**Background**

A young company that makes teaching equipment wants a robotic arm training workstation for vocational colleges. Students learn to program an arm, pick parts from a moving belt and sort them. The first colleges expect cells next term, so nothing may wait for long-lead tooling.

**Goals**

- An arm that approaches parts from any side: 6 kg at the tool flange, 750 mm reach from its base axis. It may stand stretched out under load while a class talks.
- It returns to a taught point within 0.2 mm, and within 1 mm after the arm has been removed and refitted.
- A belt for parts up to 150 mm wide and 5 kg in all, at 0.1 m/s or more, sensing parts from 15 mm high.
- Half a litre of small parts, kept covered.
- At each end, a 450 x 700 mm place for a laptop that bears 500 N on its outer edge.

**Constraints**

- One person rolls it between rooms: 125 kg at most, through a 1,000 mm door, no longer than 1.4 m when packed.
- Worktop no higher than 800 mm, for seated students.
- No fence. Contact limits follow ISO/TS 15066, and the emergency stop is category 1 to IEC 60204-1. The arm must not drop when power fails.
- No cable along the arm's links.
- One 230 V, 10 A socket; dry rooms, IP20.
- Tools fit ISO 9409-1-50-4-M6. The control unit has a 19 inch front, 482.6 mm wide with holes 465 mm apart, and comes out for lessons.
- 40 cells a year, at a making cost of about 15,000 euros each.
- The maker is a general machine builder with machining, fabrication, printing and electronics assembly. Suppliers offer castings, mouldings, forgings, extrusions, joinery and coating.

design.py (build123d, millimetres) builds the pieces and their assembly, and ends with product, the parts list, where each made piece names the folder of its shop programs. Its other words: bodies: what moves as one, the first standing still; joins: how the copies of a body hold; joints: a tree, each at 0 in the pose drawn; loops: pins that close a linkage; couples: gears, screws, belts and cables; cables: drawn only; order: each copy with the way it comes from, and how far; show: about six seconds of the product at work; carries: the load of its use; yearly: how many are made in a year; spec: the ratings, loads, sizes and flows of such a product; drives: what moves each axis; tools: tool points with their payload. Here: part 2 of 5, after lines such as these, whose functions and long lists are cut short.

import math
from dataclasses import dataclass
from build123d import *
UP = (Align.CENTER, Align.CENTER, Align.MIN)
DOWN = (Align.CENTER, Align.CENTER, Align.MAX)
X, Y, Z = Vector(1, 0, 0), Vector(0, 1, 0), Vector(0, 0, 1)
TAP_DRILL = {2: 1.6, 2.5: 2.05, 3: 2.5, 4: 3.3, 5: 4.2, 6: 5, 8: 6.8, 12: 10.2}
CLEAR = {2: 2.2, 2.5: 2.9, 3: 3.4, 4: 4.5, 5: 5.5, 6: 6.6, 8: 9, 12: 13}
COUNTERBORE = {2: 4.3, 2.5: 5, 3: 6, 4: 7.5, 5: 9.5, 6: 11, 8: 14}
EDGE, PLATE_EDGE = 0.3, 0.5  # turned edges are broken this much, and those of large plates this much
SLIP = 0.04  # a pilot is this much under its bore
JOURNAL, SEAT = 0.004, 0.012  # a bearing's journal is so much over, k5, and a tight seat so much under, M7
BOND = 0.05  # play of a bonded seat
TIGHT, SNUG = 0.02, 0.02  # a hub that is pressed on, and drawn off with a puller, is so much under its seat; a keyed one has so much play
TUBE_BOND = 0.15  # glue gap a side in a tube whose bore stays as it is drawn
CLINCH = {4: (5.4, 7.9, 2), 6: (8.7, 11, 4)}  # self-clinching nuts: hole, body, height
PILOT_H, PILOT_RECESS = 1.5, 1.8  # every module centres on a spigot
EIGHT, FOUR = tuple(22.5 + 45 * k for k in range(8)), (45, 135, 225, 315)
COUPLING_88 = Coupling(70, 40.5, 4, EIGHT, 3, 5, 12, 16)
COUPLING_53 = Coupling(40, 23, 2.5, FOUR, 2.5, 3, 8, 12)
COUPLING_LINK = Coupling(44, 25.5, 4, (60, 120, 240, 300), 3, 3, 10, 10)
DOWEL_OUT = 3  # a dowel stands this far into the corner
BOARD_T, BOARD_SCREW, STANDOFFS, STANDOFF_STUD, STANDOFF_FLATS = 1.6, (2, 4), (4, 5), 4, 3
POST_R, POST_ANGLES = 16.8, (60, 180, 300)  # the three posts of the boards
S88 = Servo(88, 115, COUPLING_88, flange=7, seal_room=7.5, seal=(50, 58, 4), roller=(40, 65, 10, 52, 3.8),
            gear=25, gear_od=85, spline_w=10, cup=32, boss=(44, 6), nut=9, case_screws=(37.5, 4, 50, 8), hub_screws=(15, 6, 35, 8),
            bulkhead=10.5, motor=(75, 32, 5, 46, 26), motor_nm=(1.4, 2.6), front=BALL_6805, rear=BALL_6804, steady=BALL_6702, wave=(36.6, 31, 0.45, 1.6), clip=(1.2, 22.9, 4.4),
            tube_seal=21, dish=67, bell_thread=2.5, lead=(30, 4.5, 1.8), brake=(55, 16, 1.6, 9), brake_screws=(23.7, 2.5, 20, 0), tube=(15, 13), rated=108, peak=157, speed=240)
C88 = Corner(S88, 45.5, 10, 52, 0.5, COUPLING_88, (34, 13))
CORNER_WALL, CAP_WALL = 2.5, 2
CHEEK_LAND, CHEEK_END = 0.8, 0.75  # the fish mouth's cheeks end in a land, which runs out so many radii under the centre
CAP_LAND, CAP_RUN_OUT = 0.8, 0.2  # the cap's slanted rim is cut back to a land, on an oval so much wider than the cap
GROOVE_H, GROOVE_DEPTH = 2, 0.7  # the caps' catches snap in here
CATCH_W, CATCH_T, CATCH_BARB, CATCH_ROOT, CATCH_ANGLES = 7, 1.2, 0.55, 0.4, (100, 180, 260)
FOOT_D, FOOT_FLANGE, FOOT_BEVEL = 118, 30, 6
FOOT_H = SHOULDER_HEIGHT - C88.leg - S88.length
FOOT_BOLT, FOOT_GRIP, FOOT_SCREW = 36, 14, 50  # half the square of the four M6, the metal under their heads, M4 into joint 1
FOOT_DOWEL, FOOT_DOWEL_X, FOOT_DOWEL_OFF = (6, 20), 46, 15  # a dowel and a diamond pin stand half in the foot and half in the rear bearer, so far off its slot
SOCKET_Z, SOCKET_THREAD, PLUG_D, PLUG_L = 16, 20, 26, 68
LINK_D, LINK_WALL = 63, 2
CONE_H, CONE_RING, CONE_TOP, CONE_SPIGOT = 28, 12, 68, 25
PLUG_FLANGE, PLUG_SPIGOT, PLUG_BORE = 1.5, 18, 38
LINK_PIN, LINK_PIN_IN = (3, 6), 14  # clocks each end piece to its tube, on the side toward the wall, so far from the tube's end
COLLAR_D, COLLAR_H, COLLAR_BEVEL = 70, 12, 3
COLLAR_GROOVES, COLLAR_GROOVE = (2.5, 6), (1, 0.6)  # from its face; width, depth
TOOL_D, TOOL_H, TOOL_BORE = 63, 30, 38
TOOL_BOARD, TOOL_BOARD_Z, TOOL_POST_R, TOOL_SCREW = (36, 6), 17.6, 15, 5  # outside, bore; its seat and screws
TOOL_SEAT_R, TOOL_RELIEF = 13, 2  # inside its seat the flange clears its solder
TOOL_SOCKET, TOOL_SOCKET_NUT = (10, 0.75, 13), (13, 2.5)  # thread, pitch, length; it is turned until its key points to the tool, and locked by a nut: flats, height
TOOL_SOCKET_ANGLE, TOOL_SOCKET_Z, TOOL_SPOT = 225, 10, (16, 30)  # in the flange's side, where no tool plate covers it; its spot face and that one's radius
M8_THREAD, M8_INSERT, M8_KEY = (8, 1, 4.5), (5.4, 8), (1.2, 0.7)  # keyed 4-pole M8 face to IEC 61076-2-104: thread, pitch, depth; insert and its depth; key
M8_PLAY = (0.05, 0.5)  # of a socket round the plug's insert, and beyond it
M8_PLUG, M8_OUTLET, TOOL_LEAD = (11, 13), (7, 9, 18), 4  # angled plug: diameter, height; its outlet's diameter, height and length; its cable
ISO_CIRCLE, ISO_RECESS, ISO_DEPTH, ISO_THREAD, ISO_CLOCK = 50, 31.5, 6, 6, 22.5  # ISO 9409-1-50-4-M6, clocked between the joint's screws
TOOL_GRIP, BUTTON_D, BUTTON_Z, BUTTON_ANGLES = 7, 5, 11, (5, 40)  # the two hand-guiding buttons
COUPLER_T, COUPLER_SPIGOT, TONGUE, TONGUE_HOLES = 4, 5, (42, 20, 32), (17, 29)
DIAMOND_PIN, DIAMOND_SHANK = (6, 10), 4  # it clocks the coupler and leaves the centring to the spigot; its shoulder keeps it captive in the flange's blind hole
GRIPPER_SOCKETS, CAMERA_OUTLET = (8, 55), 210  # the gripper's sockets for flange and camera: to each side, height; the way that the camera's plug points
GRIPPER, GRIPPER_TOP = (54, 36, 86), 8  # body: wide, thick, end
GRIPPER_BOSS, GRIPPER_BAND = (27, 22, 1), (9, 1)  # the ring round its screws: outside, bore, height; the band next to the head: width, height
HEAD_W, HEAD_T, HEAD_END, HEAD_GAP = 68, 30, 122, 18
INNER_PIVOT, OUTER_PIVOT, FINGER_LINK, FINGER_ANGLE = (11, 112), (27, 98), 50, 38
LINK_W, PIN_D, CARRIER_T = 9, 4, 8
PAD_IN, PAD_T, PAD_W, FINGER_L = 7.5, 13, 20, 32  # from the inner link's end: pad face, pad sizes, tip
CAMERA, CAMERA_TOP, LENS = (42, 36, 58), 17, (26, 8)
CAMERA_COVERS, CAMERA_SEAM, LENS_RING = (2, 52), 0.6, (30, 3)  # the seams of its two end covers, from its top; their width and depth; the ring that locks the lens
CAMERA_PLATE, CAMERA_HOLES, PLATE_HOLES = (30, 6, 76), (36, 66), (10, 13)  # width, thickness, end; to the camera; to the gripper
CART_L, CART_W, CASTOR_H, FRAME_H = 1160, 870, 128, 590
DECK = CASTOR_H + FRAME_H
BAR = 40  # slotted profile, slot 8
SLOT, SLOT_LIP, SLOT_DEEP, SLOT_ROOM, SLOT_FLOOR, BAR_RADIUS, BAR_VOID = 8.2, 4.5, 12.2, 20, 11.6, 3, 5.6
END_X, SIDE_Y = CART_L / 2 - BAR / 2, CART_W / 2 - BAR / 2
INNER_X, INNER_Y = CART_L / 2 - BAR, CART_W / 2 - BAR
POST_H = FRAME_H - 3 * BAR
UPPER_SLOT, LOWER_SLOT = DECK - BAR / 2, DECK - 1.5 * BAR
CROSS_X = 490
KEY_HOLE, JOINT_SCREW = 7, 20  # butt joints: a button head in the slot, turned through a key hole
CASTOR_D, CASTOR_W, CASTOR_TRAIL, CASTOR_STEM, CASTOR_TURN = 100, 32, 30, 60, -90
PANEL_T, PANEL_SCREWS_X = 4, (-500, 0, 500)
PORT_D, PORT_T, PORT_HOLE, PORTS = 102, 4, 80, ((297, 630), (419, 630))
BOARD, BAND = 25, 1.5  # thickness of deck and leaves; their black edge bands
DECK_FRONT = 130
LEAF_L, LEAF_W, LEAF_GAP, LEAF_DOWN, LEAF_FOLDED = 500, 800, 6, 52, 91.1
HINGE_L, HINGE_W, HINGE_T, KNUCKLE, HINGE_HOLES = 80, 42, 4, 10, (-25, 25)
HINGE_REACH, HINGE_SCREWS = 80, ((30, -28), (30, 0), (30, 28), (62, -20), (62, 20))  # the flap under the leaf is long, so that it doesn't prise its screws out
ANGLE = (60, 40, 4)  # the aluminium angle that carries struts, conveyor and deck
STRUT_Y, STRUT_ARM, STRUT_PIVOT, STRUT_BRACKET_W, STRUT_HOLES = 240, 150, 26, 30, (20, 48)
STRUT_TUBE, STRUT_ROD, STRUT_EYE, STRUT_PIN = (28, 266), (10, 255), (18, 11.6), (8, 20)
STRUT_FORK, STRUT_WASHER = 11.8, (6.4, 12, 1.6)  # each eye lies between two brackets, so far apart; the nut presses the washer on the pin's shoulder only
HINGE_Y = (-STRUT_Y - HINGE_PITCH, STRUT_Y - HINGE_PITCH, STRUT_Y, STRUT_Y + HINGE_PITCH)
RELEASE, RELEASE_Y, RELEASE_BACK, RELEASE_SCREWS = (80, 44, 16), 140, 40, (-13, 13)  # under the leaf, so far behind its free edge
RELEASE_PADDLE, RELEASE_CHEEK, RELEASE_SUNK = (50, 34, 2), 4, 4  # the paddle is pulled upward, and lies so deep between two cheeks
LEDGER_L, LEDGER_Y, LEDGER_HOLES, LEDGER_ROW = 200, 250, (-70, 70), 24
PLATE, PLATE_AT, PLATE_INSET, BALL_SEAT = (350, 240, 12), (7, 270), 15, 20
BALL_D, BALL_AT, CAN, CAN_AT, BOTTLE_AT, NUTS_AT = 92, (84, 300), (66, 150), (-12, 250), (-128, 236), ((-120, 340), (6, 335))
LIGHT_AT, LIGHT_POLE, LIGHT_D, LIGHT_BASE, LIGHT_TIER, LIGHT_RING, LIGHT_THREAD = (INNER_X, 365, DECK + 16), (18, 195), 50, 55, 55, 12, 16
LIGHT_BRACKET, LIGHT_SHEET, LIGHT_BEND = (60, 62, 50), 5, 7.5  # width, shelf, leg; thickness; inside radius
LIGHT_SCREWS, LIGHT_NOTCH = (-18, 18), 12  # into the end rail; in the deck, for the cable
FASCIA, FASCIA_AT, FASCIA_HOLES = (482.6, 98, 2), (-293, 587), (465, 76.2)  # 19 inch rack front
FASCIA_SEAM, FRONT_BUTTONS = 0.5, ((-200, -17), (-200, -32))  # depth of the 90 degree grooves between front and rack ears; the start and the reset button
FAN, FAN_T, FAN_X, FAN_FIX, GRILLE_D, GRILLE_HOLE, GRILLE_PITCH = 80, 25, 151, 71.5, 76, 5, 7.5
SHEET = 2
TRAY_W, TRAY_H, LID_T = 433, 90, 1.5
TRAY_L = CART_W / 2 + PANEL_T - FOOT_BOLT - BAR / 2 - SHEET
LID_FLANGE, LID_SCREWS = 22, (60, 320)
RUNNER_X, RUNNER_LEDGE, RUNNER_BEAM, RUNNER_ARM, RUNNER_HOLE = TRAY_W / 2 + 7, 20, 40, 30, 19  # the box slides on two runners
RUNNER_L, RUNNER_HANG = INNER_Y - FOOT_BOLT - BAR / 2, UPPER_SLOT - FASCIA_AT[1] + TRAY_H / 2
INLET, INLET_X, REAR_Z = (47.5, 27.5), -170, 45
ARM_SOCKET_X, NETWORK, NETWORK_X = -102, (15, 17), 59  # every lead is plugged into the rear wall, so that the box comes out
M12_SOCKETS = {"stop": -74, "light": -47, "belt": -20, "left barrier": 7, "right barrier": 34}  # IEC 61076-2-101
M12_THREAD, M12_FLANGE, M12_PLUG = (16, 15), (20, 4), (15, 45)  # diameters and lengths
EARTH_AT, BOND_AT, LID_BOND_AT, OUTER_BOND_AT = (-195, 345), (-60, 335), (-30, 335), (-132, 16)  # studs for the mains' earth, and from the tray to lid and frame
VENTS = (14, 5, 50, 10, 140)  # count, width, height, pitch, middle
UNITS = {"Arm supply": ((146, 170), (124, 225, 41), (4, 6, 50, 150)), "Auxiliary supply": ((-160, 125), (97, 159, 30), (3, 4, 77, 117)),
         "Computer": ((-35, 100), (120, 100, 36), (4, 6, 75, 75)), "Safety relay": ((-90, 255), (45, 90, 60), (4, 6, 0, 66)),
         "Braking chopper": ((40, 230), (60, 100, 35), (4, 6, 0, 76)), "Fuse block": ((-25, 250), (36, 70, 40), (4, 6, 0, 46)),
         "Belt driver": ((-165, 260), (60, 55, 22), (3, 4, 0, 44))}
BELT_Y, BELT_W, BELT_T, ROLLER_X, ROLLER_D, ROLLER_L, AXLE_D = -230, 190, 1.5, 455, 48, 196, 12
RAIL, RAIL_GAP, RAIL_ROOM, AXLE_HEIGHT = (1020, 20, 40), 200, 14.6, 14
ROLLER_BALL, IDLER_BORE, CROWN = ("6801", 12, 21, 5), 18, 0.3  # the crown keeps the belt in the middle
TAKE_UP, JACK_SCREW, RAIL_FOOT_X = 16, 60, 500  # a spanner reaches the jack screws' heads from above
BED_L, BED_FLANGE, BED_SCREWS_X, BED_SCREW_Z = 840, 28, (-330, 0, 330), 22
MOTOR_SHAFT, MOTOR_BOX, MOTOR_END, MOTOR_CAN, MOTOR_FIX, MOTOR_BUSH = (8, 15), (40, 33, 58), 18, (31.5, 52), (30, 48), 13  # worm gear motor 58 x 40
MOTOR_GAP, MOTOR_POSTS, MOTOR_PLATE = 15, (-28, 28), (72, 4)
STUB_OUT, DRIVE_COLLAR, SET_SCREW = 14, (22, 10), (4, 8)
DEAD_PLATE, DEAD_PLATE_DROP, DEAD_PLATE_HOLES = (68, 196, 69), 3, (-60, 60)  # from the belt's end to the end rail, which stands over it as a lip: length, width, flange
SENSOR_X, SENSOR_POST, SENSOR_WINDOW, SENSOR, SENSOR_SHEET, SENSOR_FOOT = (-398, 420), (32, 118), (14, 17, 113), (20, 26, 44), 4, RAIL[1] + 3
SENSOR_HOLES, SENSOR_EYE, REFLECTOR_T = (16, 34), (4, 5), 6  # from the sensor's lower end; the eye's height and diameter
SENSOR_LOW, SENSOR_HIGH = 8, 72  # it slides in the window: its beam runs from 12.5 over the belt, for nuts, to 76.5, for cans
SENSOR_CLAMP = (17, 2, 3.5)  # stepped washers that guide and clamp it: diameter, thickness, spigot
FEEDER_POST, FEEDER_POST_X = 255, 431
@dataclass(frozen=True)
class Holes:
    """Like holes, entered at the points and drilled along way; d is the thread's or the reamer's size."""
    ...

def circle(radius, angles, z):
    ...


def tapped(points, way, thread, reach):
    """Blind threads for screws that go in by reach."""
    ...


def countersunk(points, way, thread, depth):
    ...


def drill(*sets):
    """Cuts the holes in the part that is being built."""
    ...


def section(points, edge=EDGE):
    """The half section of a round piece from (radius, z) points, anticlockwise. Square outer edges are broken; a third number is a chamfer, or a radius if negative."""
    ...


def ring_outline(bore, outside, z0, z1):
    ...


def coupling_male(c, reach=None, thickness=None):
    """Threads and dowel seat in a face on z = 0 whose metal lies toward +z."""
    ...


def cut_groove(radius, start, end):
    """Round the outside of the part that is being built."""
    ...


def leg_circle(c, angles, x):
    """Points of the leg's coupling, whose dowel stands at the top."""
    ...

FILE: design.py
def corner_holes(c):
    seat, ring = c.servo.coupling, c.ring
    return [Holes(circle(seat.radius, seat.angles, c.r), -Z, COUNTERBORE[seat.thread], c.r - c.floor, "flat", False),
            Holes(circle(seat.radius, seat.angles, c.floor), -Z, CLEAR[seat.thread], seat.grip),
            Holes(circle(seat.radius, [180], c.floor), -Z, seat.dowel + SLIP, seat.grip, "ream"),
            Holes(leg_circle(c, ring.angles, c.leg), -X, CLEAR[ring.thread], ring.grip),
            Holes(leg_circle(c, [180], c.leg), -X, ring.dowel + SLIP, c.leg - c.room + 1, "ream"),
            Holes(leg_circle(c, ring.angles, 0), X, COUNTERBORE[ring.thread], c.leg - ring.grip, "flat", False)]


def bullet(r, length, bevel=0):
    """Half the section of a ball with one leg along +x."""
    with BuildSketch() as half:
        with BuildLine():
            RadiusArc((-r, 0), (0, r), r)
            Polyline((0, r), *([(length - bevel, r), (length, r - bevel)] if bevel else [(length, r)]), (length, 0), (-r, 0))
        make_face()
    return half.sketch


def cap_side(c):
    """What lies above the cap's seam, seen along y: level behind the centre, at 45 degrees toward the leg."""
    far = 2 * c.leg
    with BuildSketch(Plane.XZ) as side:
        Polygon((-far, 0), (0, 0), (far, far), (-far, far), align=None)
    return side.sketch


def cheek_land(c, part):
    """The middle of the land, this part of the way from the seat to where it runs out."""
    def outside(z):
        return math.sqrt(c.r ** 2 - z ** 2)

    start, end = (Vector(math.sqrt(c.mouth ** 2 - (outside(z) - land) ** 2), 0, z) for z, land in ((-c.seat, CHEEK_LAND), (-CHEEK_END * c.r, 0)))
    point = start + (end - start) * part
    return point + Y * (outside(point.Z) + math.sqrt(c.mouth ** 2 - point.X ** 2)) / 2


def cheek_side(c):
    """What is cut back from the cheeks, seen along y."""
    start, end = cheek_land(c, 0), cheek_land(c, 1)
    beyond = start + (end - start) * 2
    with BuildSketch(Plane.XZ) as side:
        Polygon((0, start.Z), (0, beyond.Z), (beyond.X, beyond.Z), (start.X, start.Z), align=None)
    return side.sketch


def make_corner(c):
    with BuildPart() as corner:
        revolve(bullet(c.r, c.leg, c.bevel), Axis.X)
        extrude(cap_side(c), amount=c.leg, both=True, mode=Mode.SUBTRACT)
        with Locations((0, 0, -c.seat)):
            Cylinder(c.mouth, c.r, align=DOWN, rotation=(0, 0, 180), mode=Mode.SUBTRACT)
        extrude(cheek_side(c), amount=c.leg, both=True, mode=Mode.SUBTRACT)
        with Locations((0, 0, c.floor)):
            Cylinder(c.room, 2 * c.r, align=UP, rotation=(0, 0, 180), mode=Mode.SUBTRACT)
            Cylinder(c.room + GROOVE_DEPTH, GROOVE_H, align=UP, rotation=(0, 0, 180), mode=Mode.SUBTRACT)
        Hole(c.servo.coupling.pilot / 2)
        with BuildSketch(Plane.YZ.offset(c.leg)):
            Circle(c.ring.pilot / 2)
        extrude(amount=-PILOT_RECESS, mode=Mode.SUBTRACT)
        with BuildSketch(Plane.YZ.offset(c.leg)):
            with Locations((0, c.window[1])):
                Circle(c.window[0] / 2)
        extrude(amount=-c.leg, mode=Mode.SUBTRACT)
        drill(*corner_holes(c))
    return corner.part


def make_cap(c):
    face, shelf = c.room - 0.1, c.floor + GROOVE_H
    root = math.sqrt((c.r - CAP_WALL / 2) ** 2 - face ** 2)
    inner_root = math.sqrt((c.r - CAP_WALL / 2) ** 2 - (face - CATCH_T) ** 2)
    # The barb goes in on a ramp of 25 degrees; a thumb on the cap's rim presses it free again.
    catch = [(face - CATCH_T, c.floor + 0.1), (face - 0.05, c.floor + 0.1), (c.room + CATCH_BARB, shelf - 0.4), (c.room + CATCH_BARB, shelf), (face, shelf),
             (face, CATCH_ROOT), (c.r - CAP_WALL / 2, CATCH_ROOT), (face, root), (face - CATCH_T, inner_root)]
    span = math.degrees(CATCH_W / face)
    with BuildPart() as cap:
        revolve(bullet(c.r, c.leg), Axis.X)
        revolve(bullet(c.r - CAP_WALL, c.leg), Axis.X, mode=Mode.SUBTRACT)
        extrude(cap_side(c), amount=c.leg, both=True, mode=Mode.INTERSECT)
        with BuildSketch(Plane.XY.rotated((0, -45, 0))):
            Ellipse(c.r * math.sqrt(2) - CAP_LAND, c.r + CAP_RUN_OUT)
        extrude(amount=2 * c.leg, both=True, mode=Mode.INTERSECT)
        for angle in CATCH_ANGLES:
            revolve(Rot(0, 0, angle - span / 2) * section(catch, 0), Axis.Z, span)
    return cap.part


def foot_outline():
    r, neck, bore, seat = FOOT_D / 2, S88.d / 2, COUPLING_88.pilot / 2 - 1, COUPLING_88.pilot / 2
    return [(bore, 0), (r, 0, 1), (r, FOOT_FLANGE - FOOT_BEVEL, -3), (neck + 4, FOOT_FLANGE, -3), (neck, FOOT_FLANGE), (neck, FOOT_H), (seat, FOOT_H, 0.5),
            (seat, FOOT_H - PILOT_H - 1), (bore, FOOT_H - PILOT_H - 1)]


FOOT_SEAT = FOOT_H - (FOOT_SCREW - COUPLING_88.rear_screw + COUPLING_88.grip)
FOOT_BOLTS = tuple(Vector(a * FOOT_BOLT, b * FOOT_BOLT, 0) for a in (-1, 1) for b in (-1, 1))
FOOT_DOWELS = tuple(Vector(side * FOOT_DOWEL_X, FOOT_BOLT - FOOT_DOWEL_OFF, 0) for side in (-1, 1))
SOCKET_FACE = FOOT_D / 2 - 2


def foot_holes():
    c = COUPLING_88
    return [Holes(circle(c.radius, c.angles, FOOT_H), -Z, CLEAR[c.thread], FOOT_H - FOOT_SEAT), Holes(circle(c.radius, c.angles, 0), Z, COUNTERBORE[c.thread], FOOT_SEAT, "flat", False),
            Holes(FOOT_BOLTS, Z, CLEAR[6], FOOT_FLANGE), Holes(tuple(p + Z * FOOT_FLANGE for p in FOOT_BOLTS), -Z, COUNTERBORE[6], FOOT_FLANGE - FOOT_GRIP, "flat", False),
            Holes(circle(c.radius, [180], FOOT_H), -Z, c.dowel + SLIP, DOWEL_OUT + 1, "ream", False), Holes(FOOT_DOWELS, Z, FOOT_DOWEL[0] - TIGHT, FOOT_DOWEL[1] / 2 + 0.5, "ream", False),
            Holes((Vector(-FOOT_D / 2, 0, SOCKET_Z),), X, PLUG_D - 1, FOOT_D / 2 - SOCKET_FACE, "flat", False),
            Holes((Vector(-SOCKET_FACE, 0, SOCKET_Z),), X, SOCKET_THREAD, SOCKET_FACE - c.pilot / 2 + 3, "tap", pitch=1.5)]


def make_foot():
    with BuildPart() as foot:
        revolve(section(foot_outline()), Axis.Z)
        drill(*foot_holes())
    return foot.part


LINK_SPIGOT = LINK_D / 2 - LINK_WALL - TUBE_BOND


def shoulder_cone_outline():
    pilot, bore, end = (COUPLING_88.pilot - SLIP) / 2, LINK_SPIGOT - 3, CONE_H + CONE_SPIGOT
    return [(pilot - 3, -PILOT_H), (pilot, -PILOT_H), (pilot, 0), (C88.r, 0, 0.5), (C88.r, CONE_RING, -8), (CONE_TOP / 2, CONE_H, -3), (LINK_SPIGOT, CONE_H),
            (LINK_SPIGOT, end, 1), (bore, end), (bore, CONE_H - 4), (pilot - 3, CONE_RING)]


def link_pin_holes(radius, angles, z, wall):
    return [Holes((p,), Vector(-p.X, -p.Y, 0).normalized(), LINK_PIN[0] - 0.02, wall + 0.2, "ream") for p in circle(radius, angles, z)]


def shoulder_cone_holes():
    return [*coupling_male(COUPLING_88, COUPLING_88.front_screw - COUPLING_88.grip), *link_pin_holes(LINK_SPIGOT, [0], CONE_H + LINK_PIN_IN, 3)]


def make_shoulder_cone():
    with BuildPart() as cone:
        revolve(section(shoulder_cone_outline()), Axis.Z)
        drill(*shoulder_cone_holes())
    return cone.part


def link_plug_outline():
    pilot, end, bore = (COUPLING_LINK.pilot - SLIP) / 2, PLUG_FLANGE + PLUG_SPIGOT, PLUG_BORE / 2
    return [(bore, -PILOT_H), (pilot, -PILOT_H), (pilot, 0), (LINK_D / 2, 0), (LINK_D / 2, PLUG_FLANGE), (LINK_SPIGOT, PLUG_FLANGE), (LINK_SPIGOT, end, 1),
            (LINK_SPIGOT - 3, end), (LINK_SPIGOT - 3, end - 7), (bore, end - 7)]


def link_face_holes():
    return coupling_male(COUPLING_LINK, COUPLING_LINK.front_screw - COUPLING_LINK.grip)


def link_plug_holes():
    return [*link_face_holes(), *link_pin_holes(LINK_SPIGOT, (0, 180), PLUG_FLANGE + LINK_PIN_IN, 3)]


def make_link_plug():
    with BuildPart() as plug:
        revolve(section(link_plug_outline()), Axis.Z)
        drill(*link_plug_holes())
    return plug.part


def link_tube_outline(length):
    return ring_outline(LINK_D - 2 * LINK_WALL, LINK_D, 0, length)


def link_tube_holes(length):
    return [hole for z in (LINK_PIN_IN, length - LINK_PIN_IN) for hole in link_pin_holes(LINK_D / 2, [0], z, LINK_WALL)]


def make_link_tube(length):
    with BuildPart() as tube:
        revolve(section(link_tube_outline(length)), Axis.Z)
        drill(*link_tube_holes(length))
    return tube.part


def wrist_collar_outline():
    pilot, bore = (COUPLING_LINK.pilot - SLIP) / 2, COUPLING_53.pilot / 2
    return [(bore, -PILOT_H), (pilot, -PILOT_H), (pilot, 0), (COLLAR_D / 2, 0), (COLLAR_D / 2, COLLAR_H, -COLLAR_BEVEL), (bore, COLLAR_H)]


def wrist_collar_holes():
    c = COUPLING_53
    return [*link_face_holes(), Holes(circle(c.radius, c.angles, -PILOT_H), Z, COUNTERBORE[c.thread], PILOT_H + COLLAR_H - c.grip, "flat", False),
            Holes(circle(c.radius, c.angles, COLLAR_H - c.grip), Z, CLEAR[c.thread], c.grip), Holes(circle(c.radius, [180], COLLAR_H), -Z, c.dowel + SLIP, DOWEL_OUT + 0.3, "ream", False)]


def collar_grooves():
    return [(COLLAR_D / 2 - COLLAR_GROOVE[1], z, z + COLLAR_GROOVE[0]) for z in COLLAR_GROOVES]


def make_wrist_collar():
    with BuildPart() as collar:
        revolve(section(wrist_collar_outline()), Axis.Z)
        for groove in collar_grooves():
            cut_groove(*groove)
        drill(*wrist_collar_holes())
    return collar.part


def tool_flange_outline():
    pilot, room, iso = COUPLING_53.pilot / 2, TOOL_BORE / 2, ISO_RECESS / 2
    return [(pilot, 0), (TOOL_D / 2, 0, 1), (TOOL_D / 2, TOOL_H, 1), (iso, TOOL_H), (iso, TOOL_H - ISO_DEPTH), (0, TOOL_H - ISO_DEPTH), (0, TOOL_BOARD_Z + TOOL_RELIEF),
            (TOOL_SEAT_R, TOOL_BOARD_Z + TOOL_RELIEF), (TOOL_SEAT_R, TOOL_BOARD_Z), (room, TOOL_BOARD_Z), (room, PILOT_RECESS), (pilot, PILOT_RECESS)]


ISO_DOWEL = 0  # the ISO face's dowel marks the tool's +x


def tool_flange_holes():
    c = COUPLING_53
    joint, inward, (thread, pitch, _), (spot_d, spot_r) = [a + ISO_CLOCK for a in c.angles], -X.rotate(Axis.Z, TOOL_SOCKET_ANGLE), TOOL_SOCKET, TOOL_SPOT
    return [Holes(circle(c.radius, joint, TOOL_H), -Z, COUNTERBORE[c.thread], TOOL_H - TOOL_GRIP, "flat", False), Holes(circle(c.radius, joint, 0), Z, CLEAR[c.thread], TOOL_GRIP),
            Holes(circle(c.radius, [180 + ISO_CLOCK], 0), Z, c.dowel + SLIP, DOWEL_OUT + 1, "ream", False),
            tapped(circle(ISO_CIRCLE / 2, FOUR, TOOL_H), -Z, ISO_THREAD, 9), Holes(circle(ISO_CIRCLE / 2, [ISO_DOWEL], TOOL_H), -Z, 6, 7, "ream", False),
            Holes(circle(TOOL_D / 2, [TOOL_SOCKET_ANGLE], TOOL_SOCKET_Z), inward, spot_d, TOOL_D / 2 - spot_r, "flat", False),
            Holes(circle(spot_r, [TOOL_SOCKET_ANGLE], TOOL_SOCKET_Z), inward, thread, spot_r - TOOL_BORE / 2 + 1, "tap", pitch=pitch),
            tapped(circle(TOOL_POST_R, POST_ANGLES, TOOL_BOARD_Z), Z, BOARD_SCREW[0], TOOL_SCREW - BOARD_T),
            *[Holes((p,), Vector(-p.X, -p.Y, 0).normalized(), BUTTON_D, (TOOL_D - TOOL_BORE) / 2 + 1, "tap", pitch=0.5) for p in circle(TOOL_D / 2, BUTTON_ANGLES, BUTTON_Z)]]


def make_tool_flange():
    with BuildPart() as flange:
        revolve(section(tool_flange_outline()), Axis.Z)
        drill(*tool_flange_holes())
    return flange.part


def m8_insert(play=0, beyond=0):
    """Thread and keyed insert of an M8 plug below z = 0, or with play the hollow of its socket; the key lies toward +x."""
    (d, deep), (wide, high) = M8_INSERT, M8_KEY
    with BuildPart() as insert:
        with BuildSketch():
            Circle(d / 2 + play)
            with Locations((d / 2 - high + play, 0)):
                Rectangle(2 * high, wide - 2 * play, align=(Align.MIN, Align.CENTER), mode=Mode.SUBTRACT)
        extrude(amount=-deep - beyond)
        Cylinder(M8_THREAD[0] / 2, M8_THREAD[2] + beyond, align=DOWN)
    return insert.part


def make_tool_socket():
    thread, _, long = TOOL_SOCKET
    with BuildPart() as socket:
        revolve(section([(0, -long), (thread / 2, -long), (thread / 2, 0), (0, 0)]), Axis.Z)
        add(m8_insert(*M8_PLAY), mode=Mode.SUBTRACT)
    return socket.part


def make_tool_plug():
    """Moulded on each end of the hand's two leads. Its ring turns, and its outlet points the way of the key."""
    (d, high), (outlet, level, long) = M8_PLUG, M8_OUTLET
    with BuildPart() as plug:
        revolve(section([(0, 0), (d / 2, 0), (d / 2, level / 2), (d / 2 - 1, level / 2), (d / 2 - 1, high, 1), (0, high)]), Axis.Z)
        with BuildSketch(Plane.YZ):
            with Locations((0, level)):
                Circle(outlet / 2)
        extrude(amount=long)
        add(m8_insert())
    return plug.part


def make_small_button():
    with BuildPart() as button:
        revolve(section([(0, -12), (BUTTON_D / 2, -12), (BUTTON_D / 2, 0), (3.5, 0), (3.5, 0.8), (1.8, 0.8), (1.8, 1.6), (0, 1.6)]), Axis.Z)
    return button.part


# ================================================================ gripper and camera; +z runs from the tool flange toward the fingers
def coupler_holes():
    return [Holes(circle(ISO_CIRCLE / 2, FOUR, 0), Z, CLEAR[ISO_THREAD], COUPLER_T), Holes(circle(ISO_CIRCLE / 2, [ISO_DOWEL], 0), Z, DIAMOND_SHANK - TIGHT, COUPLER_T, "ream"),
            *[tapped(tuple(Vector(side * TONGUE[0] / 2, 0, z) for z in TONGUE_HOLES), -side * X, 4, 6) for side in (-1, 1)]]


def coupler_outline():
    spigot, end = (ISO_RECESS - SLIP) / 2, COUPLER_T + TONGUE[2]
    return [(0, -COUPLER_SPIGOT), (spigot, -COUPLER_SPIGOT), (spigot, 0), (TOOL_D / 2, 0), (TOOL_D / 2, COUPLER_T), (TOOL_D / 2 - 4, COUPLER_T), (TOOL_D / 2 - 4, end), (0, end)]


def tongue_outline():
    with BuildSketch() as outline:
        RectangleRounded(*TONGUE[:2], 3)
    return outline.sketch


def make_coupler():
    with BuildPart() as coupler:
        revolve(section(coupler_outline()), Axis.Z)
        with BuildSketch(Plane.XY.offset(COUPLER_T)):
            Circle(TOOL_D / 2)
            add(tongue_outline(), mode=Mode.SUBTRACT)
        extrude(amount=TONGUE[2], mode=Mode.SUBTRACT)
        drill(*coupler_holes())
    return coupler.part


GRIPPER_FACES = tuple(Plane((-GRIPPER[0] / 2, side * GRIPPER_SOCKETS[0], GRIPPER_SOCKETS[1]), x_dir=-Z, z_dir=-X).location for side in (-1, 1))


def make_gripper_body():
    (wide, thick, long), socket = GRIPPER, m8_insert(*M8_PLAY)
    with BuildPart() as body:
        with BuildSketch(Plane.XY.offset(GRIPPER_TOP)):
            RectangleRounded(wide, thick, 4)
        extrude(amount=long - GRIPPER_TOP)
        with BuildSketch(Plane.XY.offset(long)):
            RectangleRounded(wide + 2 * GRIPPER_BAND[1], thick + 2 * GRIPPER_BAND[1], 4)
        extrude(amount=-GRIPPER_BAND[0])
        for side in (-1, 1):
            with BuildSketch(Plane((side * wide / 2, 0, sum(TONGUE_HOLES) / 2), z_dir=side * X)):
                Circle(GRIPPER_BOSS[0] / 2)
                Circle(GRIPPER_BOSS[1] / 2, mode=Mode.SUBTRACT)
            extrude(amount=GRIPPER_BOSS[2])
        with Locations((0, 0, COUPLER_T)):
            Box(TONGUE[0] + 0.1, TONGUE[1] + 0.2, TONGUE[2], align=UP, mode=Mode.SUBTRACT)
        drill(*[countersunk(tuple(Vector(side * wide / 2, 0, z) for z in TONGUE_HOLES), -side * X, 4, (wide - TONGUE[0]) / 2) for side in (-1, 1)],
              Holes(tuple(Vector(side * PLATE_HOLES[0], thick / 2, PLATE_HOLES[1]) for side in (-1, 1)), -Y, 3, 7.5))
        with Locations(*GRIPPER_FACES):
            add(socket, mode=Mode.SUBTRACT)
    return body.part


def make_gripper_head():
    wide, _, long = GRIPPER
    with BuildPart() as head:
        with BuildSketch(Plane.XZ):
            Polygon((-wide / 2, long), (wide / 2, long), (HEAD_W / 2, long + 8), (HEAD_W / 2, long + 18), (16, HEAD_END), (-16, HEAD_END), (-HEAD_W / 2, long + 18), (-HEAD_W / 2, long + 8), align=None)
        extrude(amount=HEAD_T / 2, both=True)
        fillet(head.edges().filter_by(Axis.Y).filter_by(lambda e: e.center().Z > long + 1), 5)
        with Locations((0, 0, long + 5)):
            Box(2 * HEAD_W, HEAD_GAP, HEAD_END, align=UP, mode=Mode.SUBTRACT)
        with BuildSketch(Plane.XZ):
            with Locations(*[(side * x, z) for side in (-1, 1) for x, z in (INNER_PIVOT, OUTER_PIVOT)]):
                Circle(PIN_D / 2)
        extrude(amount=HEAD_T / 2 + 0.6, both=True)
    return head.part


def make_finger_link(hub):
    """Swings about y at the origin and hangs along +z; the inner links' hubs are the sectors that tie the two fingers together."""
    with BuildPart() as link:
        with BuildSketch(Plane.XZ):
            with Locations((0, FINGER_LINK / 2)):
                SlotCenterToCenter(FINGER_LINK, LINK_W, rotation=90)
            Circle(hub)
            Circle(PIN_D / 2 + 0.03, mode=Mode.SUBTRACT)
        extrude(amount=HEAD_GAP / 2 - 0.05, both=True)
        with Locations((0, 0, FINGER_LINK)):
            Box(2 * LINK_W, CARRIER_T + 0.1, 44, mode=Mode.SUBTRACT)
            Cylinder(PIN_D / 2, HEAD_GAP + 1, rotation=(90, 0, 0))
    return link.part


def make_finger():
    """The inner link's pin lies at the origin, and +x is outward."""
    outer = (OUTER_PIVOT[0] - INNER_PIVOT[0], OUTER_PIVOT[1] - INNER_PIVOT[1])
    with BuildPart() as finger:
        with BuildSketch(Plane.XZ):
            with Locations((0, 0), outer, (0, 12)):
                Circle(LINK_W / 2)
            make_hull()
            with Locations((0, 0), outer):
                Circle(PIN_D / 2 + 0.03, mode=Mode.SUBTRACT)
        extrude(amount=CARRIER_T / 2, both=True)
        with BuildSketch(Plane.YZ.offset(-PAD_IN)):
            with Locations((0, 8)):
                RectangleRounded(PAD_W, FINGER_L - 8, 6, align=(Align.CENTER, Align.MIN))
        extrude(amount=PAD_T)
    return finger.part


def camera_plate_holes():
    face = GRIPPER[1] / 2
    return [countersunk(tuple(Vector(side * PLATE_HOLES[0], face + CAMERA_PLATE[1], PLATE_HOLES[1]) for side in (-1, 1)), -Y, 3, CAMERA_PLATE[1]),
            countersunk(tuple(Vector(0, face, z) for z in CAMERA_HOLES), Y, 4, CAMERA_PLATE[1])]


def camera_plate_outline():
    top = GRIPPER_TOP
    with BuildSketch(Plane.XZ.offset(-GRIPPER[1] / 2)) as outline:
        with Locations((0, top)):
            RectangleRounded(CAMERA_PLATE[0], CAMERA_PLATE[2] - top, 3, align=(Align.CENTER, Align.MIN))
    return outline.sketch


def make_camera_plate():
    with BuildPart() as plate:
        extrude(camera_plate_outline(), amount=-CAMERA_PLATE[1])
        drill(*camera_plate_holes())
    return plate.part


CAMERA_BACK = GRIPPER[1] / 2 + CAMERA_PLATE[1]
CAMERA_Y = CAMERA_BACK + CAMERA[1] / 2
CAMERA_FACE = Plane((0, CAMERA_Y, CAMERA_TOP), x_dir=X.rotate(Axis.Z, CAMERA_OUTLET), z_dir=-Z).location


def make_camera():
    socket = m8_insert(*M8_PLAY)
    with BuildPart() as camera:
        with Locations((0, CAMERA_Y, CAMERA_TOP)):
            Box(*CAMERA, align=UP)
        chamfer(camera.edges().filter_by(Axis.Z), 4)
        for below in CAMERA_COVERS:
            with BuildSketch(Plane.XY.offset(CAMERA_TOP + below)):
                with Locations((0, CAMERA_Y)):
                    Rectangle(*CAMERA[:2])
                    Rectangle(*[size - 2 * CAMERA_SEAM for size in CAMERA[:2]], mode=Mode.SUBTRACT)
            extrude(amount=CAMERA_SEAM, mode=Mode.SUBTRACT)
        with Locations(CAMERA_FACE):
            add(socket, mode=Mode.SUBTRACT)
        with Locations((0, CAMERA_Y, CAMERA_TOP + CAMERA[2])):
            Cylinder(LENS[0] / 2, LENS[1], align=UP)
            Cylinder(LENS_RING[0] / 2, LENS_RING[1], align=UP)
        with Locations((0, CAMERA_Y, CAMERA_TOP + CAMERA[2] + LENS[1])):
            Cone(LENS[0] / 2 - 5, LENS[0] / 2 - 3, 2, align=DOWN, mode=Mode.SUBTRACT)
        drill(Holes(tuple(Vector(0, CAMERA_BACK, z) for z in CAMERA_HOLES), Y, 4, 8))
    return camera.part


def make_base_socket():
    with BuildPart() as socket:
        revolve(section([(5, -14), (SOCKET_THREAD / 2, -14), (SOCKET_THREAD / 2, 0), (12, 0), (12, 4), (9, 4), (9, 14), (5, 14)]), Axis.Z)
    return socket.part


def make_base_plug():
    r = PLUG_D / 2
    with BuildPart() as plug:
        revolve(section([(9.02, 4), (r, 4, 1), (r, 22, 0.5), (r - 1, 22), (r - 1, PLUG_L, 3), (5, PLUG_L), (5, 14.2), (9.02, 14.2)]), Axis.Z)
    return plug.part


# ================================================================ cart
def slot_outline(room=SLOT_ROOM):
    """A T-slot that opens toward +y from a face on y = 0."""
    side = [(SLOT / 2, 0), (SLOT / 2, -SLOT_LIP), (room / 2, -SLOT_LIP), (room / 2, -SLOT_DEEP + min((room - SLOT_FLOOR) / 2, SLOT_DEEP - SLOT_LIP)), (SLOT_FLOOR / 2, -SLOT_DEEP)]
    with BuildSketch() as slot:
        Polygon(*[(-x, y) for x, y in side], *side[::-1], align=None)
    return slot.sketch


def bar_section(cells):
    """Slotted profile, 40 across x and 40 or 80 across y, with a core for M8 in each cell."""
    half, cores = cells * BAR / 2, [(k - (cells - 1) / 2) * BAR for k in range(cells)]
    slot = slot_outline()
    with BuildSketch() as profile:
        RectangleRounded(BAR, 2 * half, BAR_RADIUS)
        with Locations(Location((0, half), 0), Location((0, -half), 180), *[Location((side * BAR / 2, y), -90 * side) for side in (-1, 1) for y in cores]):
            add(slot, mode=Mode.SUBTRACT)
        with Locations(*[(0, y) for y in cores]):
            Circle(TAP_DRILL[8] / 2, mode=Mode.SUBTRACT)
        with GridLocations(BAR - 10, 2 * half - 10, 2, 2):
            Rectangle(BAR_VOID, BAR_VOID, mode=Mode.SUBTRACT)
        if cells == 2:
            quarter = [(17.5, 7.8), (9.2, 7.8), (4.8, 12.2)]
            Polygon(*quarter, *[(-x, y) for x, y in quarter[::-1]], *[(-x, -y) for x, y in quarter], *[(x, -y) for x, y in quarter[::-1]], align=None, mode=Mode.SUBTRACT)
    return profile.sketch


def end_threads(length, cores, ends=(-1, 1)):
    return [Holes(tuple(Vector(0, y, end * length / 2) for y in cores), -end * Z, 8, JOINT_SCREW - SLOT_LIP + 2.5, "tap", False) for end in ends]


def key_holes(places):
    return Holes(tuple(Vector(BAR / 2, y, z) for y, z in places), -X, KEY_HOLE, BAR)


def post_holes(top, d):
    return Holes(tuple(Vector(0, top, side * SIDE_Y) for side in (-1, 1)), -Y, d, 2 * top)


# every bar lies along z about its middle: cells, length, holes
BARS = {
    "Post": (1, POST_H, [*end_threads(POST_H, [0], [1]), tapped((Vector(0, 0, -POST_H / 2),), Z, 12, CASTOR_STEM - BAR)]),
    "Top end rail": (2, CART_W, [key_holes([(BAR / 2, side * SIDE_Y) for side in (-1, 1)] + [(y, side * FOOT_BOLT) for y in (-BAR / 2, BAR / 2) for side in (-1, 1)]), post_holes(BAR, KEY_HOLE)]),
    "Bottom end rail": (1, CART_W, [key_holes([(0, side * SIDE_Y) for side in (-1, 1)]), post_holes(BAR / 2, CLEAR[12])]),
    "Top side rail": (1, 2 * INNER_X, end_threads(2 * INNER_X, [0])),
    "Bottom side rail": (1, 2 * INNER_X, [*end_threads(2 * INNER_X, [0]), key_holes([(0, side * CROSS_X) for side in (-1, 1)])]),
    "Cross rail": (1, 2 * INNER_Y, end_threads(2 * INNER_Y, [0])),
    "Arm bearer": (2, 2 * INNER_X, [*end_threads(2 * INNER_X, (-BAR / 2, BAR / 2)), Holes((Vector(0, BAR, FEEDER_POST_X),), -Y, KEY_HOLE, 2 * BAR),
                                    Holes(tuple(Vector(-FOOT_DOWEL_OFF, BAR, p.X) for p in FOOT_DOWELS), -Y, FOOT_DOWEL[0] + SLIP, (BAR - SLOT) / 2, "ream", sink=FOOT_DOWEL[0] + 2 * EDGE)]),
    "Feeder post": (1, FEEDER_POST, end_threads(FEEDER_POST, [0], [-1])),
}


def make_bar(name):
    cells, length, holes = BARS[name]
    with BuildPart() as bar:
        extrude(bar_section(cells), amount=length / 2, both=True)
        drill(*holes)
    return bar.part

# these brackets are cut from one angle: the long leg along y, the short one along z; width, holes
BRACKETS = {
    "Strut bracket": (STRUT_BRACKET_W, [countersunk(tuple(Vector(0, y, ANGLE[2]) for y in STRUT_HOLES), -Z, 4, ANGLE[2]), Holes((Vector(0, 0, STRUT_PIVOT),), Y, STRUT_PIN[0] + 0.1, ANGLE[2])]),
    "Conveyor bracket": (RAIL[1], [Holes((Vector(0, INNER_X - RAIL_FOOT_X, 0),), Z, CLEAR[4], ANGLE[2]), Holes((Vector(0, 0, DECK - RAIL[2] - LOWER_SLOT),), Y, CLEAR[5], ANGLE[2])]),
    "Deck ledger": (LEDGER_L, [Holes(tuple(Vector(x, DECK - BOARD - LOWER_SLOT, 0) for x in LEDGER_HOLES), Z, CLEAR[5], ANGLE[2]),
                               countersunk(tuple(Vector(x, ANGLE[2], LEDGER_ROW) for x in LEDGER_HOLES), -Y, 4, ANGLE[2])]),
}


def make_bracket(name):
    (long, short, wall), (width, holes) = ANGLE, BRACKETS[name]
    with BuildPart() as bracket:
        with BuildSketch(Plane.YZ):
            Polygon((0, 0), (long, 0), (long, wall), (wall, wall), (wall, short), (0, short), align=None)
        extrude(amount=width / 2, both=True)
        drill(*holes)
    return bracket.part


PANEL_SCREWS = tuple(Vector(x, z, PANEL_T) for x in PANEL_SCREWS_X for z in (CASTOR_H + BAR / 2, UPPER_SLOT))
FASCIA_SCREWS = tuple(Vector(a * FASCIA_HOLES[0] / 2, b * FASCIA_HOLES[1] / 2, 0) for a in (-1, 1) for b in (-1, 1))


def panel_outline(front):
    with BuildSketch() as outline:
        with Locations((0, CASTOR_H + FRAME_H / 2)):
            RectangleRounded(CART_L, FRAME_H, 2)
        if front:
            with Locations(FASCIA_AT):
                RectangleRounded(TRAY_W + 12, TRAY_H + 6, 2, mode=Mode.SUBTRACT)
            with Locations(*PORTS):
                Circle(PORT_HOLE / 2, mode=Mode.SUBTRACT)
    return outline.sketch


def panel_holes(front):
    rack = [Holes(tuple(p + Vector(*FASCIA_AT, PANEL_T) for p in FASCIA_SCREWS), -Z, CLINCH[6][0], PANEL_T)] if front else []
    return [countersunk(PANEL_SCREWS, -Z, 4, PANEL_T), *rack]


def make_panel(front):
    with BuildPart() as panel:
        extrude(panel_outline(front), amount=PANEL_T)
        chamfer(panel.edges().filter_by(Plane.XY), PLATE_EDGE)
        drill(*panel_holes(front))
    return panel.part


def port_cover_outline():
    spigot = PORT_HOLE / 2 - 0.15
    return [(0, -PANEL_T), (spigot, -PANEL_T), (spigot, 0), (PORT_D / 2, 0), (PORT_D / 2, PORT_T, -2), (0, PORT_T)]


def make_port_cover():
    with BuildPart() as cover:
        revolve(section(port_cover_outline()), Axis.Z)
    return cover.part


WOOD_PILOT, WOOD_SCREW, LONG_WOOD_SCREW = 2.8, 20, 30
LEAF_BOARD, LEAF_PIVOT = (LEAF_L - BAND, LEAF_W - 2 * BAND), KNUCKLE / 2 - LEAF_GAP
DECK_BOARD = (2 * INNER_X - 1, INNER_Y - 0.5 - DECK_FRONT - BAND)
STRUT_SCREWS_Y = tuple(STRUT_Y + side * (STRUT_FORK / 2 + dy) for side in (-1, 1) for dy in STRUT_HOLES)
RELEASE_X = LEAF_L - RELEASE_BACK - RELEASE[0]  # where its wire comes in
PLATE_SCREWS = tuple(Vector(a * (PLATE[0] / 2 - PLATE_INSET), b * (PLATE[1] / 2 - PLATE_INSET), PLATE[2]) for a in (-1, 1) for b in (-1, 1))


def hinge_screws():
    return [Vector(LEAF_PIVOT + x, y + dy, 0) for y in HINGE_Y for x, dy in HINGE_SCREWS]


def release_screws():
    return [Vector(RELEASE_X + (RELEASE[0] - RELEASE_PADDLE[0]) / 2, RELEASE_Y + dy, 0) for dy in RELEASE_SCREWS]


def leaf_holes():
    strut = [Vector(LEAF_PIVOT + STRUT_ARM, y, 0) for y in STRUT_SCREWS_Y]
    return [Holes((*hinge_screws(), *strut, *release_screws()), Z, WOOD_PILOT, WOOD_SCREW - 1, through=False)]


def make_leaf():
    with BuildPart() as leaf:
        Box(*LEAF_BOARD, BOARD, align=(Align.MIN, Align.CENTER, Align.MIN))
        drill(*leaf_holes())
    return leaf.part


def deck_holes():
    ledgers = tuple(Vector(side * (INNER_X - LEDGER_ROW), LEDGER_Y + dy, 0) for side in (-1, 1) for dy in LEDGER_HOLES)
    return [Holes(tuple(Vector(p.X + PLATE_AT[0], p.Y + PLATE_AT[1], BOARD) for p in PLATE_SCREWS), -Z, WOOD_PILOT, WOOD_SCREW - 1, through=False),
            Holes(ledgers, Z, WOOD_PILOT, WOOD_SCREW - 1, through=False)]


def make_deck_board():
    with BuildPart() as deck:
        with Locations((0, DECK_FRONT + BAND, 0)):
            Box(*DECK_BOARD, BOARD, align=(Align.CENTER, Align.MIN, Align.MIN))
        with Locations(LIGHT_AT[:2]):
            Cylinder(LIGHT_NOTCH / 2, BOARD, align=UP, mode=Mode.SUBTRACT)
        drill(*deck_holes())
    return deck.part


def band_outline(length):
    with BuildSketch() as outline:
        Rectangle(length, BOARD)
    return outline.sketch


def make_band(length):
    with BuildPart() as band:
        extrude(band_outline(length), amount=BAND)
    return band.part


def practice_plate_outline():
    with BuildSketch() as outline:
        RectangleRounded(*PLATE[:2], 3)
        with Locations((BALL_AT[0] - PLATE_AT[0], BALL_AT[1] - PLATE_AT[1])):
            Circle(BALL_SEAT / 2, mode=Mode.SUBTRACT)  # keeps the ball from rolling
    return outline.sketch


def practice_plate_holes():
    return [countersunk(PLATE_SCREWS, -Z, 4, PLATE[2])]


def make_practice_plate():
    with BuildPart() as plate:
        extrude(practice_plate_outline(), amount=PLATE[2])
        chamfer(plate.edges().filter_by(Plane.XY), PLATE_EDGE)
        drill(*practice_plate_holes())
    return plate.part


# ================================================================ control box; the origin is the middle of the tray's front lower edge
FAN_STUDS = tuple(Vector(side * FAN_X + k * FAN_FIX / 2, k * FAN_FIX / 2, 0) for side in (-1, 1) for k in (-1, 1))
LID_SCREW_Z = 14


def grille_points():
    rows = range(-6, 7)
    grille = [(GRILLE_PITCH * (i + j % 2 / 2), GRILLE_PITCH * j * math.sqrt(3) / 2) for i in rows for j in rows]
    return [Vector(side * FAN_X + x, y) for side in (-1, 1) for x, y in grille if math.hypot(x, y) < (GRILLE_D - GRILLE_HOLE) / 2 + 1]


def fascia_outline():
    with BuildSketch() as outline:
        RectangleRounded(*FASCIA[:2], 2)
        with Locations(*grille_points()):
            Circle(GRILLE_HOLE / 2, mode=Mode.SUBTRACT)
        with Locations(*FASCIA_SCREWS):
            Circle(CLEAR[6] / 2, mode=Mode.SUBTRACT)
    return outline.sketch


def fascia_holes():
    return [Holes(tuple(Vector(*at, FASCIA[2]) for at in FRONT_BUTTONS), -Z, BUTTON_D, FASCIA[2], "tap", pitch=0.5)]


def make_fascia():
    with BuildPart() as fascia:
        extrude(fascia_outline(), amount=FASCIA[2])
        with BuildSketch(Plane.XZ):  # the rack ears are one with the front, and their seams are milled in
            with Locations(*[(side * TRAY_W / 2, FASCIA[2]) for side in (-1, 1)]):
                RegularPolygon(FASCIA_SEAM, 4)
        extrude(amount=FASCIA[1], both=True, mode=Mode.SUBTRACT)
        drill(*fascia_holes())
    return fascia.part


def bent_strip(points, thickness, plane, bend=0):
    """The section of a bent sheet from the corners of its outside, anticlockwise; the inside radius is one thickness unless it is given."""
    bend = bend or thickness
    outside = [Vector(*p) for p in points]
    inward = [Z.cross((b - a).normalized()) * thickness for a, b in zip(outside, outside[1:])]
    inside = [outside[0] + inward[0], *(p + a + b for p, a, b in zip(outside[1:], inward, inward[1:])), outside[-1] + inward[-1]]
    with BuildSketch(plane) as strip:
        Polygon(*[(p.X, p.Y) for p in outside + inside[::-1]], align=None)
        for corners, radius in ((outside, bend + thickness), (inside, bend)):
            for p in corners[1:-1]:
                fillet(strip.vertices().sort_by_distance(p)[0], radius)
    return strip.sketch


def unit_screws(name):
    (x, y), _, (_, _, across, along) = UNITS[name]
    return tuple(Vector(x + a * across / 2, y + b * along / 2, 0) for a in ((-1, 1) if across else (0,)) for b in (-1, 1))


def tray_rear_openings():
    """In the rear wall, x across and y up from the tray's underside."""
    count, width, height, pitch, middle = VENTS
    with BuildSketch() as openings:
        with Locations((INLET_X, REAR_Z)):
            Rectangle(*INLET)
        with Locations((NETWORK_X, REAR_Z)):
            Rectangle(*NETWORK)
        with Locations((ARM_SOCKET_X, REAR_Z)):
            Circle(SOCKET_THREAD / 2 + 0.1)
        with Locations(*[(x, REAR_Z) for x in M12_SOCKETS.values()]):
            Circle(M12_THREAD[0] / 2 + 0.1)
        with Locations(OUTER_BOND_AT):
            Circle(CLEAR[4] / 2)
        with Locations((middle, REAR_Z)):
            with GridLocations(pitch, 0, count, 1):
                SlotOverall(height, width, rotation=90)
    return openings.sketch


def tray_floor_holes():
    return [*[Holes(unit_screws(name), Z, CLEAR[screws[0]], SHEET) for name, (_, _, screws) in UNITS.items()], Holes((Vector(EARTH_AT), Vector(BOND_AT)), Z, CLEAR[4], SHEET)]


def tray_nut_holes():
    return [Holes(tuple(Vector(side * TRAY_W / 2, y, LID_SCREW_Z) for y in LID_SCREWS), -side * X, CLINCH[4][0], SHEET) for side in (-1, 1)]


TRAY_SIDE_L, TRAY_REAR_W = TRAY_L - 3 * SHEET, TRAY_W - 6 * SHEET  # the corners stay open


def make_tray():
    with BuildPart() as tray:
        extrude(bent_strip([(-TRAY_W / 2, LID_FLANGE), (-TRAY_W / 2, 0), (TRAY_W / 2, 0), (TRAY_W / 2, LID_FLANGE)], SHEET, Plane.XZ), amount=-TRAY_SIDE_L)
        extrude(bent_strip([(TRAY_SIDE_L, 0), (TRAY_L, 0), (TRAY_L, TRAY_H - LID_T)], SHEET, Plane.YZ), amount=TRAY_REAR_W / 2, both=True)
        extrude(Plane.XZ.offset(-TRAY_L) * tray_rear_openings(), amount=SHEET, mode=Mode.SUBTRACT)
        drill(*tray_floor_holes(), *tray_nut_holes())
    return tray.part


LID_W, LID_LOW, LID_FRONT = TRAY_W + 2 * LID_T, 4, 0.5


def make_box_lid():
    with BuildPart() as lid:
        extrude(bent_strip([(LID_W / 2, LID_LOW), (LID_W / 2, TRAY_H), (-LID_W / 2, TRAY_H), (-LID_W / 2, LID_LOW)], LID_T, Plane.XZ.offset(-LID_FRONT)), amount=LID_FRONT - TRAY_L)
        drill(Holes(tuple(Vector(-LID_W / 2, y, LID_SCREW_Z) for y in LID_SCREWS), X, CLEAR[4], LID_W), Holes((Vector(*LID_BOND_AT, TRAY_H),), -Z, CLEAR[4], LID_T))
    return lid.part


RUNNER_END, RUNNER_TOP = RUNNER_L / 2 - 3 * SHEET, RUNNER_HANG + RUNNER_ARM / 2


def runner_side():
    """Seen from the box: a beam with an arm at each end, y along it and up from the top of its ledge."""
    with BuildSketch() as side:
        with Locations((0, RUNNER_TOP)):
            Rectangle(2 * RUNNER_END, RUNNER_TOP - 2 * SHEET, align=(Align.CENTER, Align.MAX))
        with Locations((0, RUNNER_BEAM)):
            RectangleRounded(2 * (RUNNER_END - RUNNER_ARM), RUNNER_TOP, 10, align=(Align.CENTER, Align.MIN), mode=Mode.SUBTRACT)
    return side.sketch


def runner_holes():
    return [Holes((Vector(RUNNER_HOLE, side * RUNNER_L / 2, RUNNER_HANG),), -side * Y, CLEAR[5], SHEET) for side in (-1, 1)]


def make_runner():
    """Its tabs are screwed to the front rail and the arm's bearer, and the box lies on its ledge."""
    with BuildPart() as runner:
        extrude(Plane.YZ * runner_side(), amount=SHEET)
        extrude(bent_strip([(0, 2 * SHEET), (0, -SHEET), (RUNNER_LEDGE, -SHEET)], SHEET, Plane.XZ), amount=RUNNER_END, both=True)
        tab = bent_strip([(0, -RUNNER_END), (0, -RUNNER_L / 2), (RUNNER_ARM, -RUNNER_L / 2)], SHEET, Plane.XY.offset(RUNNER_TOP))
        mirror(extrude(tab, amount=RUNNER_ARM, dir=-Z), Plane.XZ)
        drill(*runner_holes())
    return runner.part


# ================================================================ conveyor and feeder
RAIL_Y = (RAIL_GAP + RAIL[1]) / 2
BED_TOP = AXLE_HEIGHT + ROLLER_D / 2
STUB_END = RAIL_GAP / 2 + RAIL[1] + STUB_OUT
STUB_D, SHOULDER_D = AXLE_D - 0.5, AXLE_D + 2
MOTOR_FACE, MOTOR_FLAT = RAIL_GAP / 2 + RAIL[1] + MOTOR_GAP + MOTOR_PLATE[1], 3
MOTOR_MIDDLE, SET_SCREW_AT = MOTOR_END - MOTOR_BOX[2] / 2, STUB_END - 6
MOTOR_SCREWS = tuple(Vector(a * MOTOR_FIX[0] / 2, 0, MOTOR_MIDDLE + b * MOTOR_FIX[1] / 2) for a in (-1, 1) for b in (-1, 1))


def conveyor_rail_section():
    slot = slot_outline(RAIL_ROOM)
    with BuildSketch(Plane.YZ) as profile:
        with Locations((0, RAIL[2] / 2)):
            RectangleRounded(*RAIL[1:], 1.5)
        with Locations((0, RAIL[2])):
            add(slot, mode=Mode.SUBTRACT)
    return profile.sketch


def conveyor_rail_holes(rear):
    """Of those across it, the bed's start on the inner face and the motor's on the outer one."""
    inward = Y if rear else -Y
    face = -inward.Y * RAIL[1] / 2
    motor = [Holes(tuple(Vector(ROLLER_X + x, -face, AXLE_HEIGHT) for x in MOTOR_POSTS), -Y, 4, 9, "tap", False)] if rear else []
    return [Holes(tuple(Vector(x, face, BED_SCREW_Z) for x in BED_SCREWS_X), inward, CLEAR[4], RAIL[1]), *motor,
            Holes((Vector(-RAIL[0] / 2, 0, AXLE_HEIGHT),), X, CLEAR[5], RAIL[0] / 2 - ROLLER_X - TAKE_UP / 2),
            tapped(tuple(Vector(side * RAIL_FOOT_X, 0, 0) for side in (-1, 1)), Z, 4, 10 - ANGLE[2])]


def roller_seat(rear):
    """The drive roller's bearing slides in up to a shoulder, so that a rail comes off for a new belt."""
    inward = Y if rear else -Y
    mouth = (Vector(ROLLER_X, 0, AXLE_HEIGHT) - inward * RAIL[1] / 2,)
    return [Holes(mouth, inward, IDLER_BORE, RAIL[1], "flat"), Holes(mouth, inward, ROLLER_BALL[2] + 0.02, ROLLER_BALL[3] + 0.2, "flat", False)]


def take_up_slot():
    with BuildSketch(Plane.XZ) as slot:
        with Locations((-ROLLER_X, AXLE_HEIGHT)):
            SlotCenterToCenter(TAKE_UP, AXLE_D)
    return slot.sketch


def make_conveyor_rail(rear):
    with BuildPart() as rail:
        extrude(conveyor_rail_section(), amount=RAIL[0] / 2, both=True)
        extrude(take_up_slot(), amount=RAIL[1], both=True, mode=Mode.SUBTRACT)
        drill(*conveyor_rail_holes(rear), *roller_seat(rear))
    return rail.part


def bed_holes():
    return [Holes(tuple(Vector(x, side * RAIL_GAP / 2, BED_SCREW_Z) for x in BED_SCREWS_X), -side * Y, CLINCH[4][0], SHEET) for side in (-1, 1)]


def make_slider_bed():
    half, low = RAIL_GAP / 2, BED_TOP - BED_FLANGE
    with BuildPart() as bed:
        extrude(bent_strip([(half, low), (half, BED_TOP), (-half, BED_TOP), (-half, low)], SHEET, Plane.YZ), amount=BED_L / 2, both=True)
        drill(*bed_holes())
    return bed.part


def drive_roller_outline():
    r, half, gap, journal, width = ROLLER_D / 2, ROLLER_L / 2, RAIL_GAP / 2, (AXLE_D + JOURNAL) / 2, ROLLER_BALL[3] + 1
    return [(0, -gap - width), (journal, -gap - width), (journal, -gap), (SHOULDER_D / 2, -gap), (SHOULDER_D / 2, -half), (r - CROWN, -half, 1), (r, -half / 3),
            (r, half / 3), (r - CROWN, half, 1), (SHOULDER_D / 2, half), (SHOULDER_D / 2, gap), (journal, gap), (journal, gap + width), (STUB_D / 2, gap + width), (STUB_D / 2, STUB_END), (0, STUB_END)]


def drive_roller_holes():
    return [Holes((Vector(0, 0, STUB_END),), -Z, MOTOR_SHAFT[0] + 0.02, MOTOR_SHAFT[1] - 3, "ream", False),
            Holes((Vector(STUB_D / 2, 0, SET_SCREW_AT),), -X, SET_SCREW[0] + 0.1, 3)]


def make_drive_roller():
    with BuildPart() as roller:
        revolve(section(drive_roller_outline()), Axis.Z)
        drill(*drive_roller_holes())
    return roller.part


def drive_collar_outline():
    return ring_outline(STUB_D + BOND, DRIVE_COLLAR[0], -DRIVE_COLLAR[1] / 2, DRIVE_COLLAR[1] / 2)


def drive_collar_holes():
    """Its screw passes through the roller's stub and bears on the flat of the motor's shaft."""
    return [Holes((Vector(DRIVE_COLLAR[0] / 2, 0, 0),), -X, SET_SCREW[0], (DRIVE_COLLAR[0] - STUB_D) / 2 + 0.5, "tap")]


def make_drive_collar():
    with BuildPart() as collar:
        revolve(section(drive_collar_outline()), Axis.Z)
        drill(*drive_collar_holes())
    return collar.part


def motor_plate_outline():
    with BuildSketch() as outline:
        with Locations((0, MOTOR_MIDDLE)):
            RectangleRounded(MOTOR_PLATE[0], MOTOR_BOX[2] + 4, 4)
        Circle(MOTOR_BUSH / 2 + 0.5, mode=Mode.SUBTRACT)
        with Locations(*[(p.X, p.Z) for p in MOTOR_SCREWS], *[(x, 0) for x in MOTOR_POSTS]):
            Circle(CLEAR[4] / 2, mode=Mode.SUBTRACT)
    return outline.sketch


def make_motor_plate():
    with BuildPart() as plate:
        extrude(motor_plate_outline(), amount=MOTOR_PLATE[1])
    return plate.part


def idler_roller_outline():
    r, half, seat, width = ROLLER_D / 2, ROLLER_L / 2, (ROLLER_BALL[2] - SEAT) / 2, ROLLER_BALL[3]
    return [(seat, -half), (r, -half, 1), (r, half, 1), (seat, half), (seat, half - width), (IDLER_BORE / 2, half - width), (IDLER_BORE / 2, width - half), (seat, width - half)]


def make_idler_roller():
    with BuildPart() as roller:
        revolve(section(idler_roller_outline()), Axis.Z)
    return roller.part


def idler_axle_outline():
    end, half, inner = RAIL_GAP / 2 + RAIL[1], ROLLER_L / 2, ROLLER_L / 2 - ROLLER_BALL[3]
    side = [(SHOULDER_D / 2, inner), ((AXLE_D + JOURNAL) / 2, inner), ((AXLE_D + JOURNAL) / 2, half + 1), (AXLE_D / 2 - 0.05, half + 1.5), (AXLE_D / 2 - 0.05, end), (0, end)]
    return [(r, -z) for r, z in side[::-1]] + side


def idler_axle_holes():
    return [Holes(tuple(Vector(-AXLE_D / 2, 0, side * RAIL_Y) for side in (-1, 1)), X, 5, AXLE_D, "tap")]


def make_idler_axle():
    with BuildPart() as axle:
        revolve(section(idler_axle_outline()), Axis.Z)
        drill(*idler_axle_holes())
    return axle.part


def dead_plate_holes():
    return [Holes(tuple(Vector(0, y, LOWER_SLOT - DECK + DEAD_PLATE_DROP) for y in DEAD_PLATE_HOLES), -X, CLEAR[5], SHEET)]


def make_dead_plate():
    long, wide, flange = DEAD_PLATE
    with BuildPart() as plate:
        extrude(bent_strip([(0, -flange), (0, 0), (-long, 0)], SHEET, Plane.XZ), amount=wide / 2, both=True)
        drill(*dead_plate_holes())
    return plate.part


def sensor_openings():
    """In the upright, x across and y up from the rail."""
    width, low, high = SENSOR_WINDOW
    with BuildSketch() as openings:
        with Locations((0, (low + high) / 2)):
            RectangleRounded(width, high - low, 2)
    return openings.sketch


SENSOR_BOLT = SENSOR_FOOT - RAIL[1] / 2


def sensor_bracket_holes():
    """At its lowest the beam passes under the window."""
    return [Holes((Vector(0, 0, SENSOR_LOW + SENSOR_EYE[0]),), Y, SENSOR_EYE[1], SENSOR_SHEET), Holes((Vector(0, SENSOR_BOLT, 0),), Z, CLEAR[5], SENSOR_SHEET)]


def sensor_clamp_outline():
    (d, thick, deep), bore, spigot = SENSOR_CLAMP, CLEAR[3] / 2, SENSOR_WINDOW[0] / 2 - 0.1
    return [(bore, -deep, 0), (spigot, -deep), (spigot, 0), (d / 2, 0), (d / 2, thick), (bore, thick, 0)]


def make_sensor_clamp():
    with BuildPart() as clamp:
        revolve(section(sensor_clamp_outline()), Axis.Z)
    return clamp.part


def make_sensor_bracket():
    with BuildPart() as bracket:
        extrude(bent_strip([(0, SENSOR_POST[1]), (0, 0), (SENSOR_FOOT, 0)], SENSOR_SHEET, Plane.YZ), amount=SENSOR_POST[0] / 2, both=True)
        extrude(Plane.XZ * sensor_openings(), amount=-SENSOR_SHEET, mode=Mode.SUBTRACT)
        drill(*sensor_bracket_holes())
    return bracket.part


LIGHT_LEG = CART_L / 2 + LIGHT_SHEET - LIGHT_AT[0]  # from the pole to the bracket's outside


def light_bracket_holes():
    return [countersunk(tuple(Vector(LIGHT_LEG, y, UPPER_SLOT - LIGHT_AT[2]) for y in LIGHT_SCREWS), -X, 5, LIGHT_SHEET)]
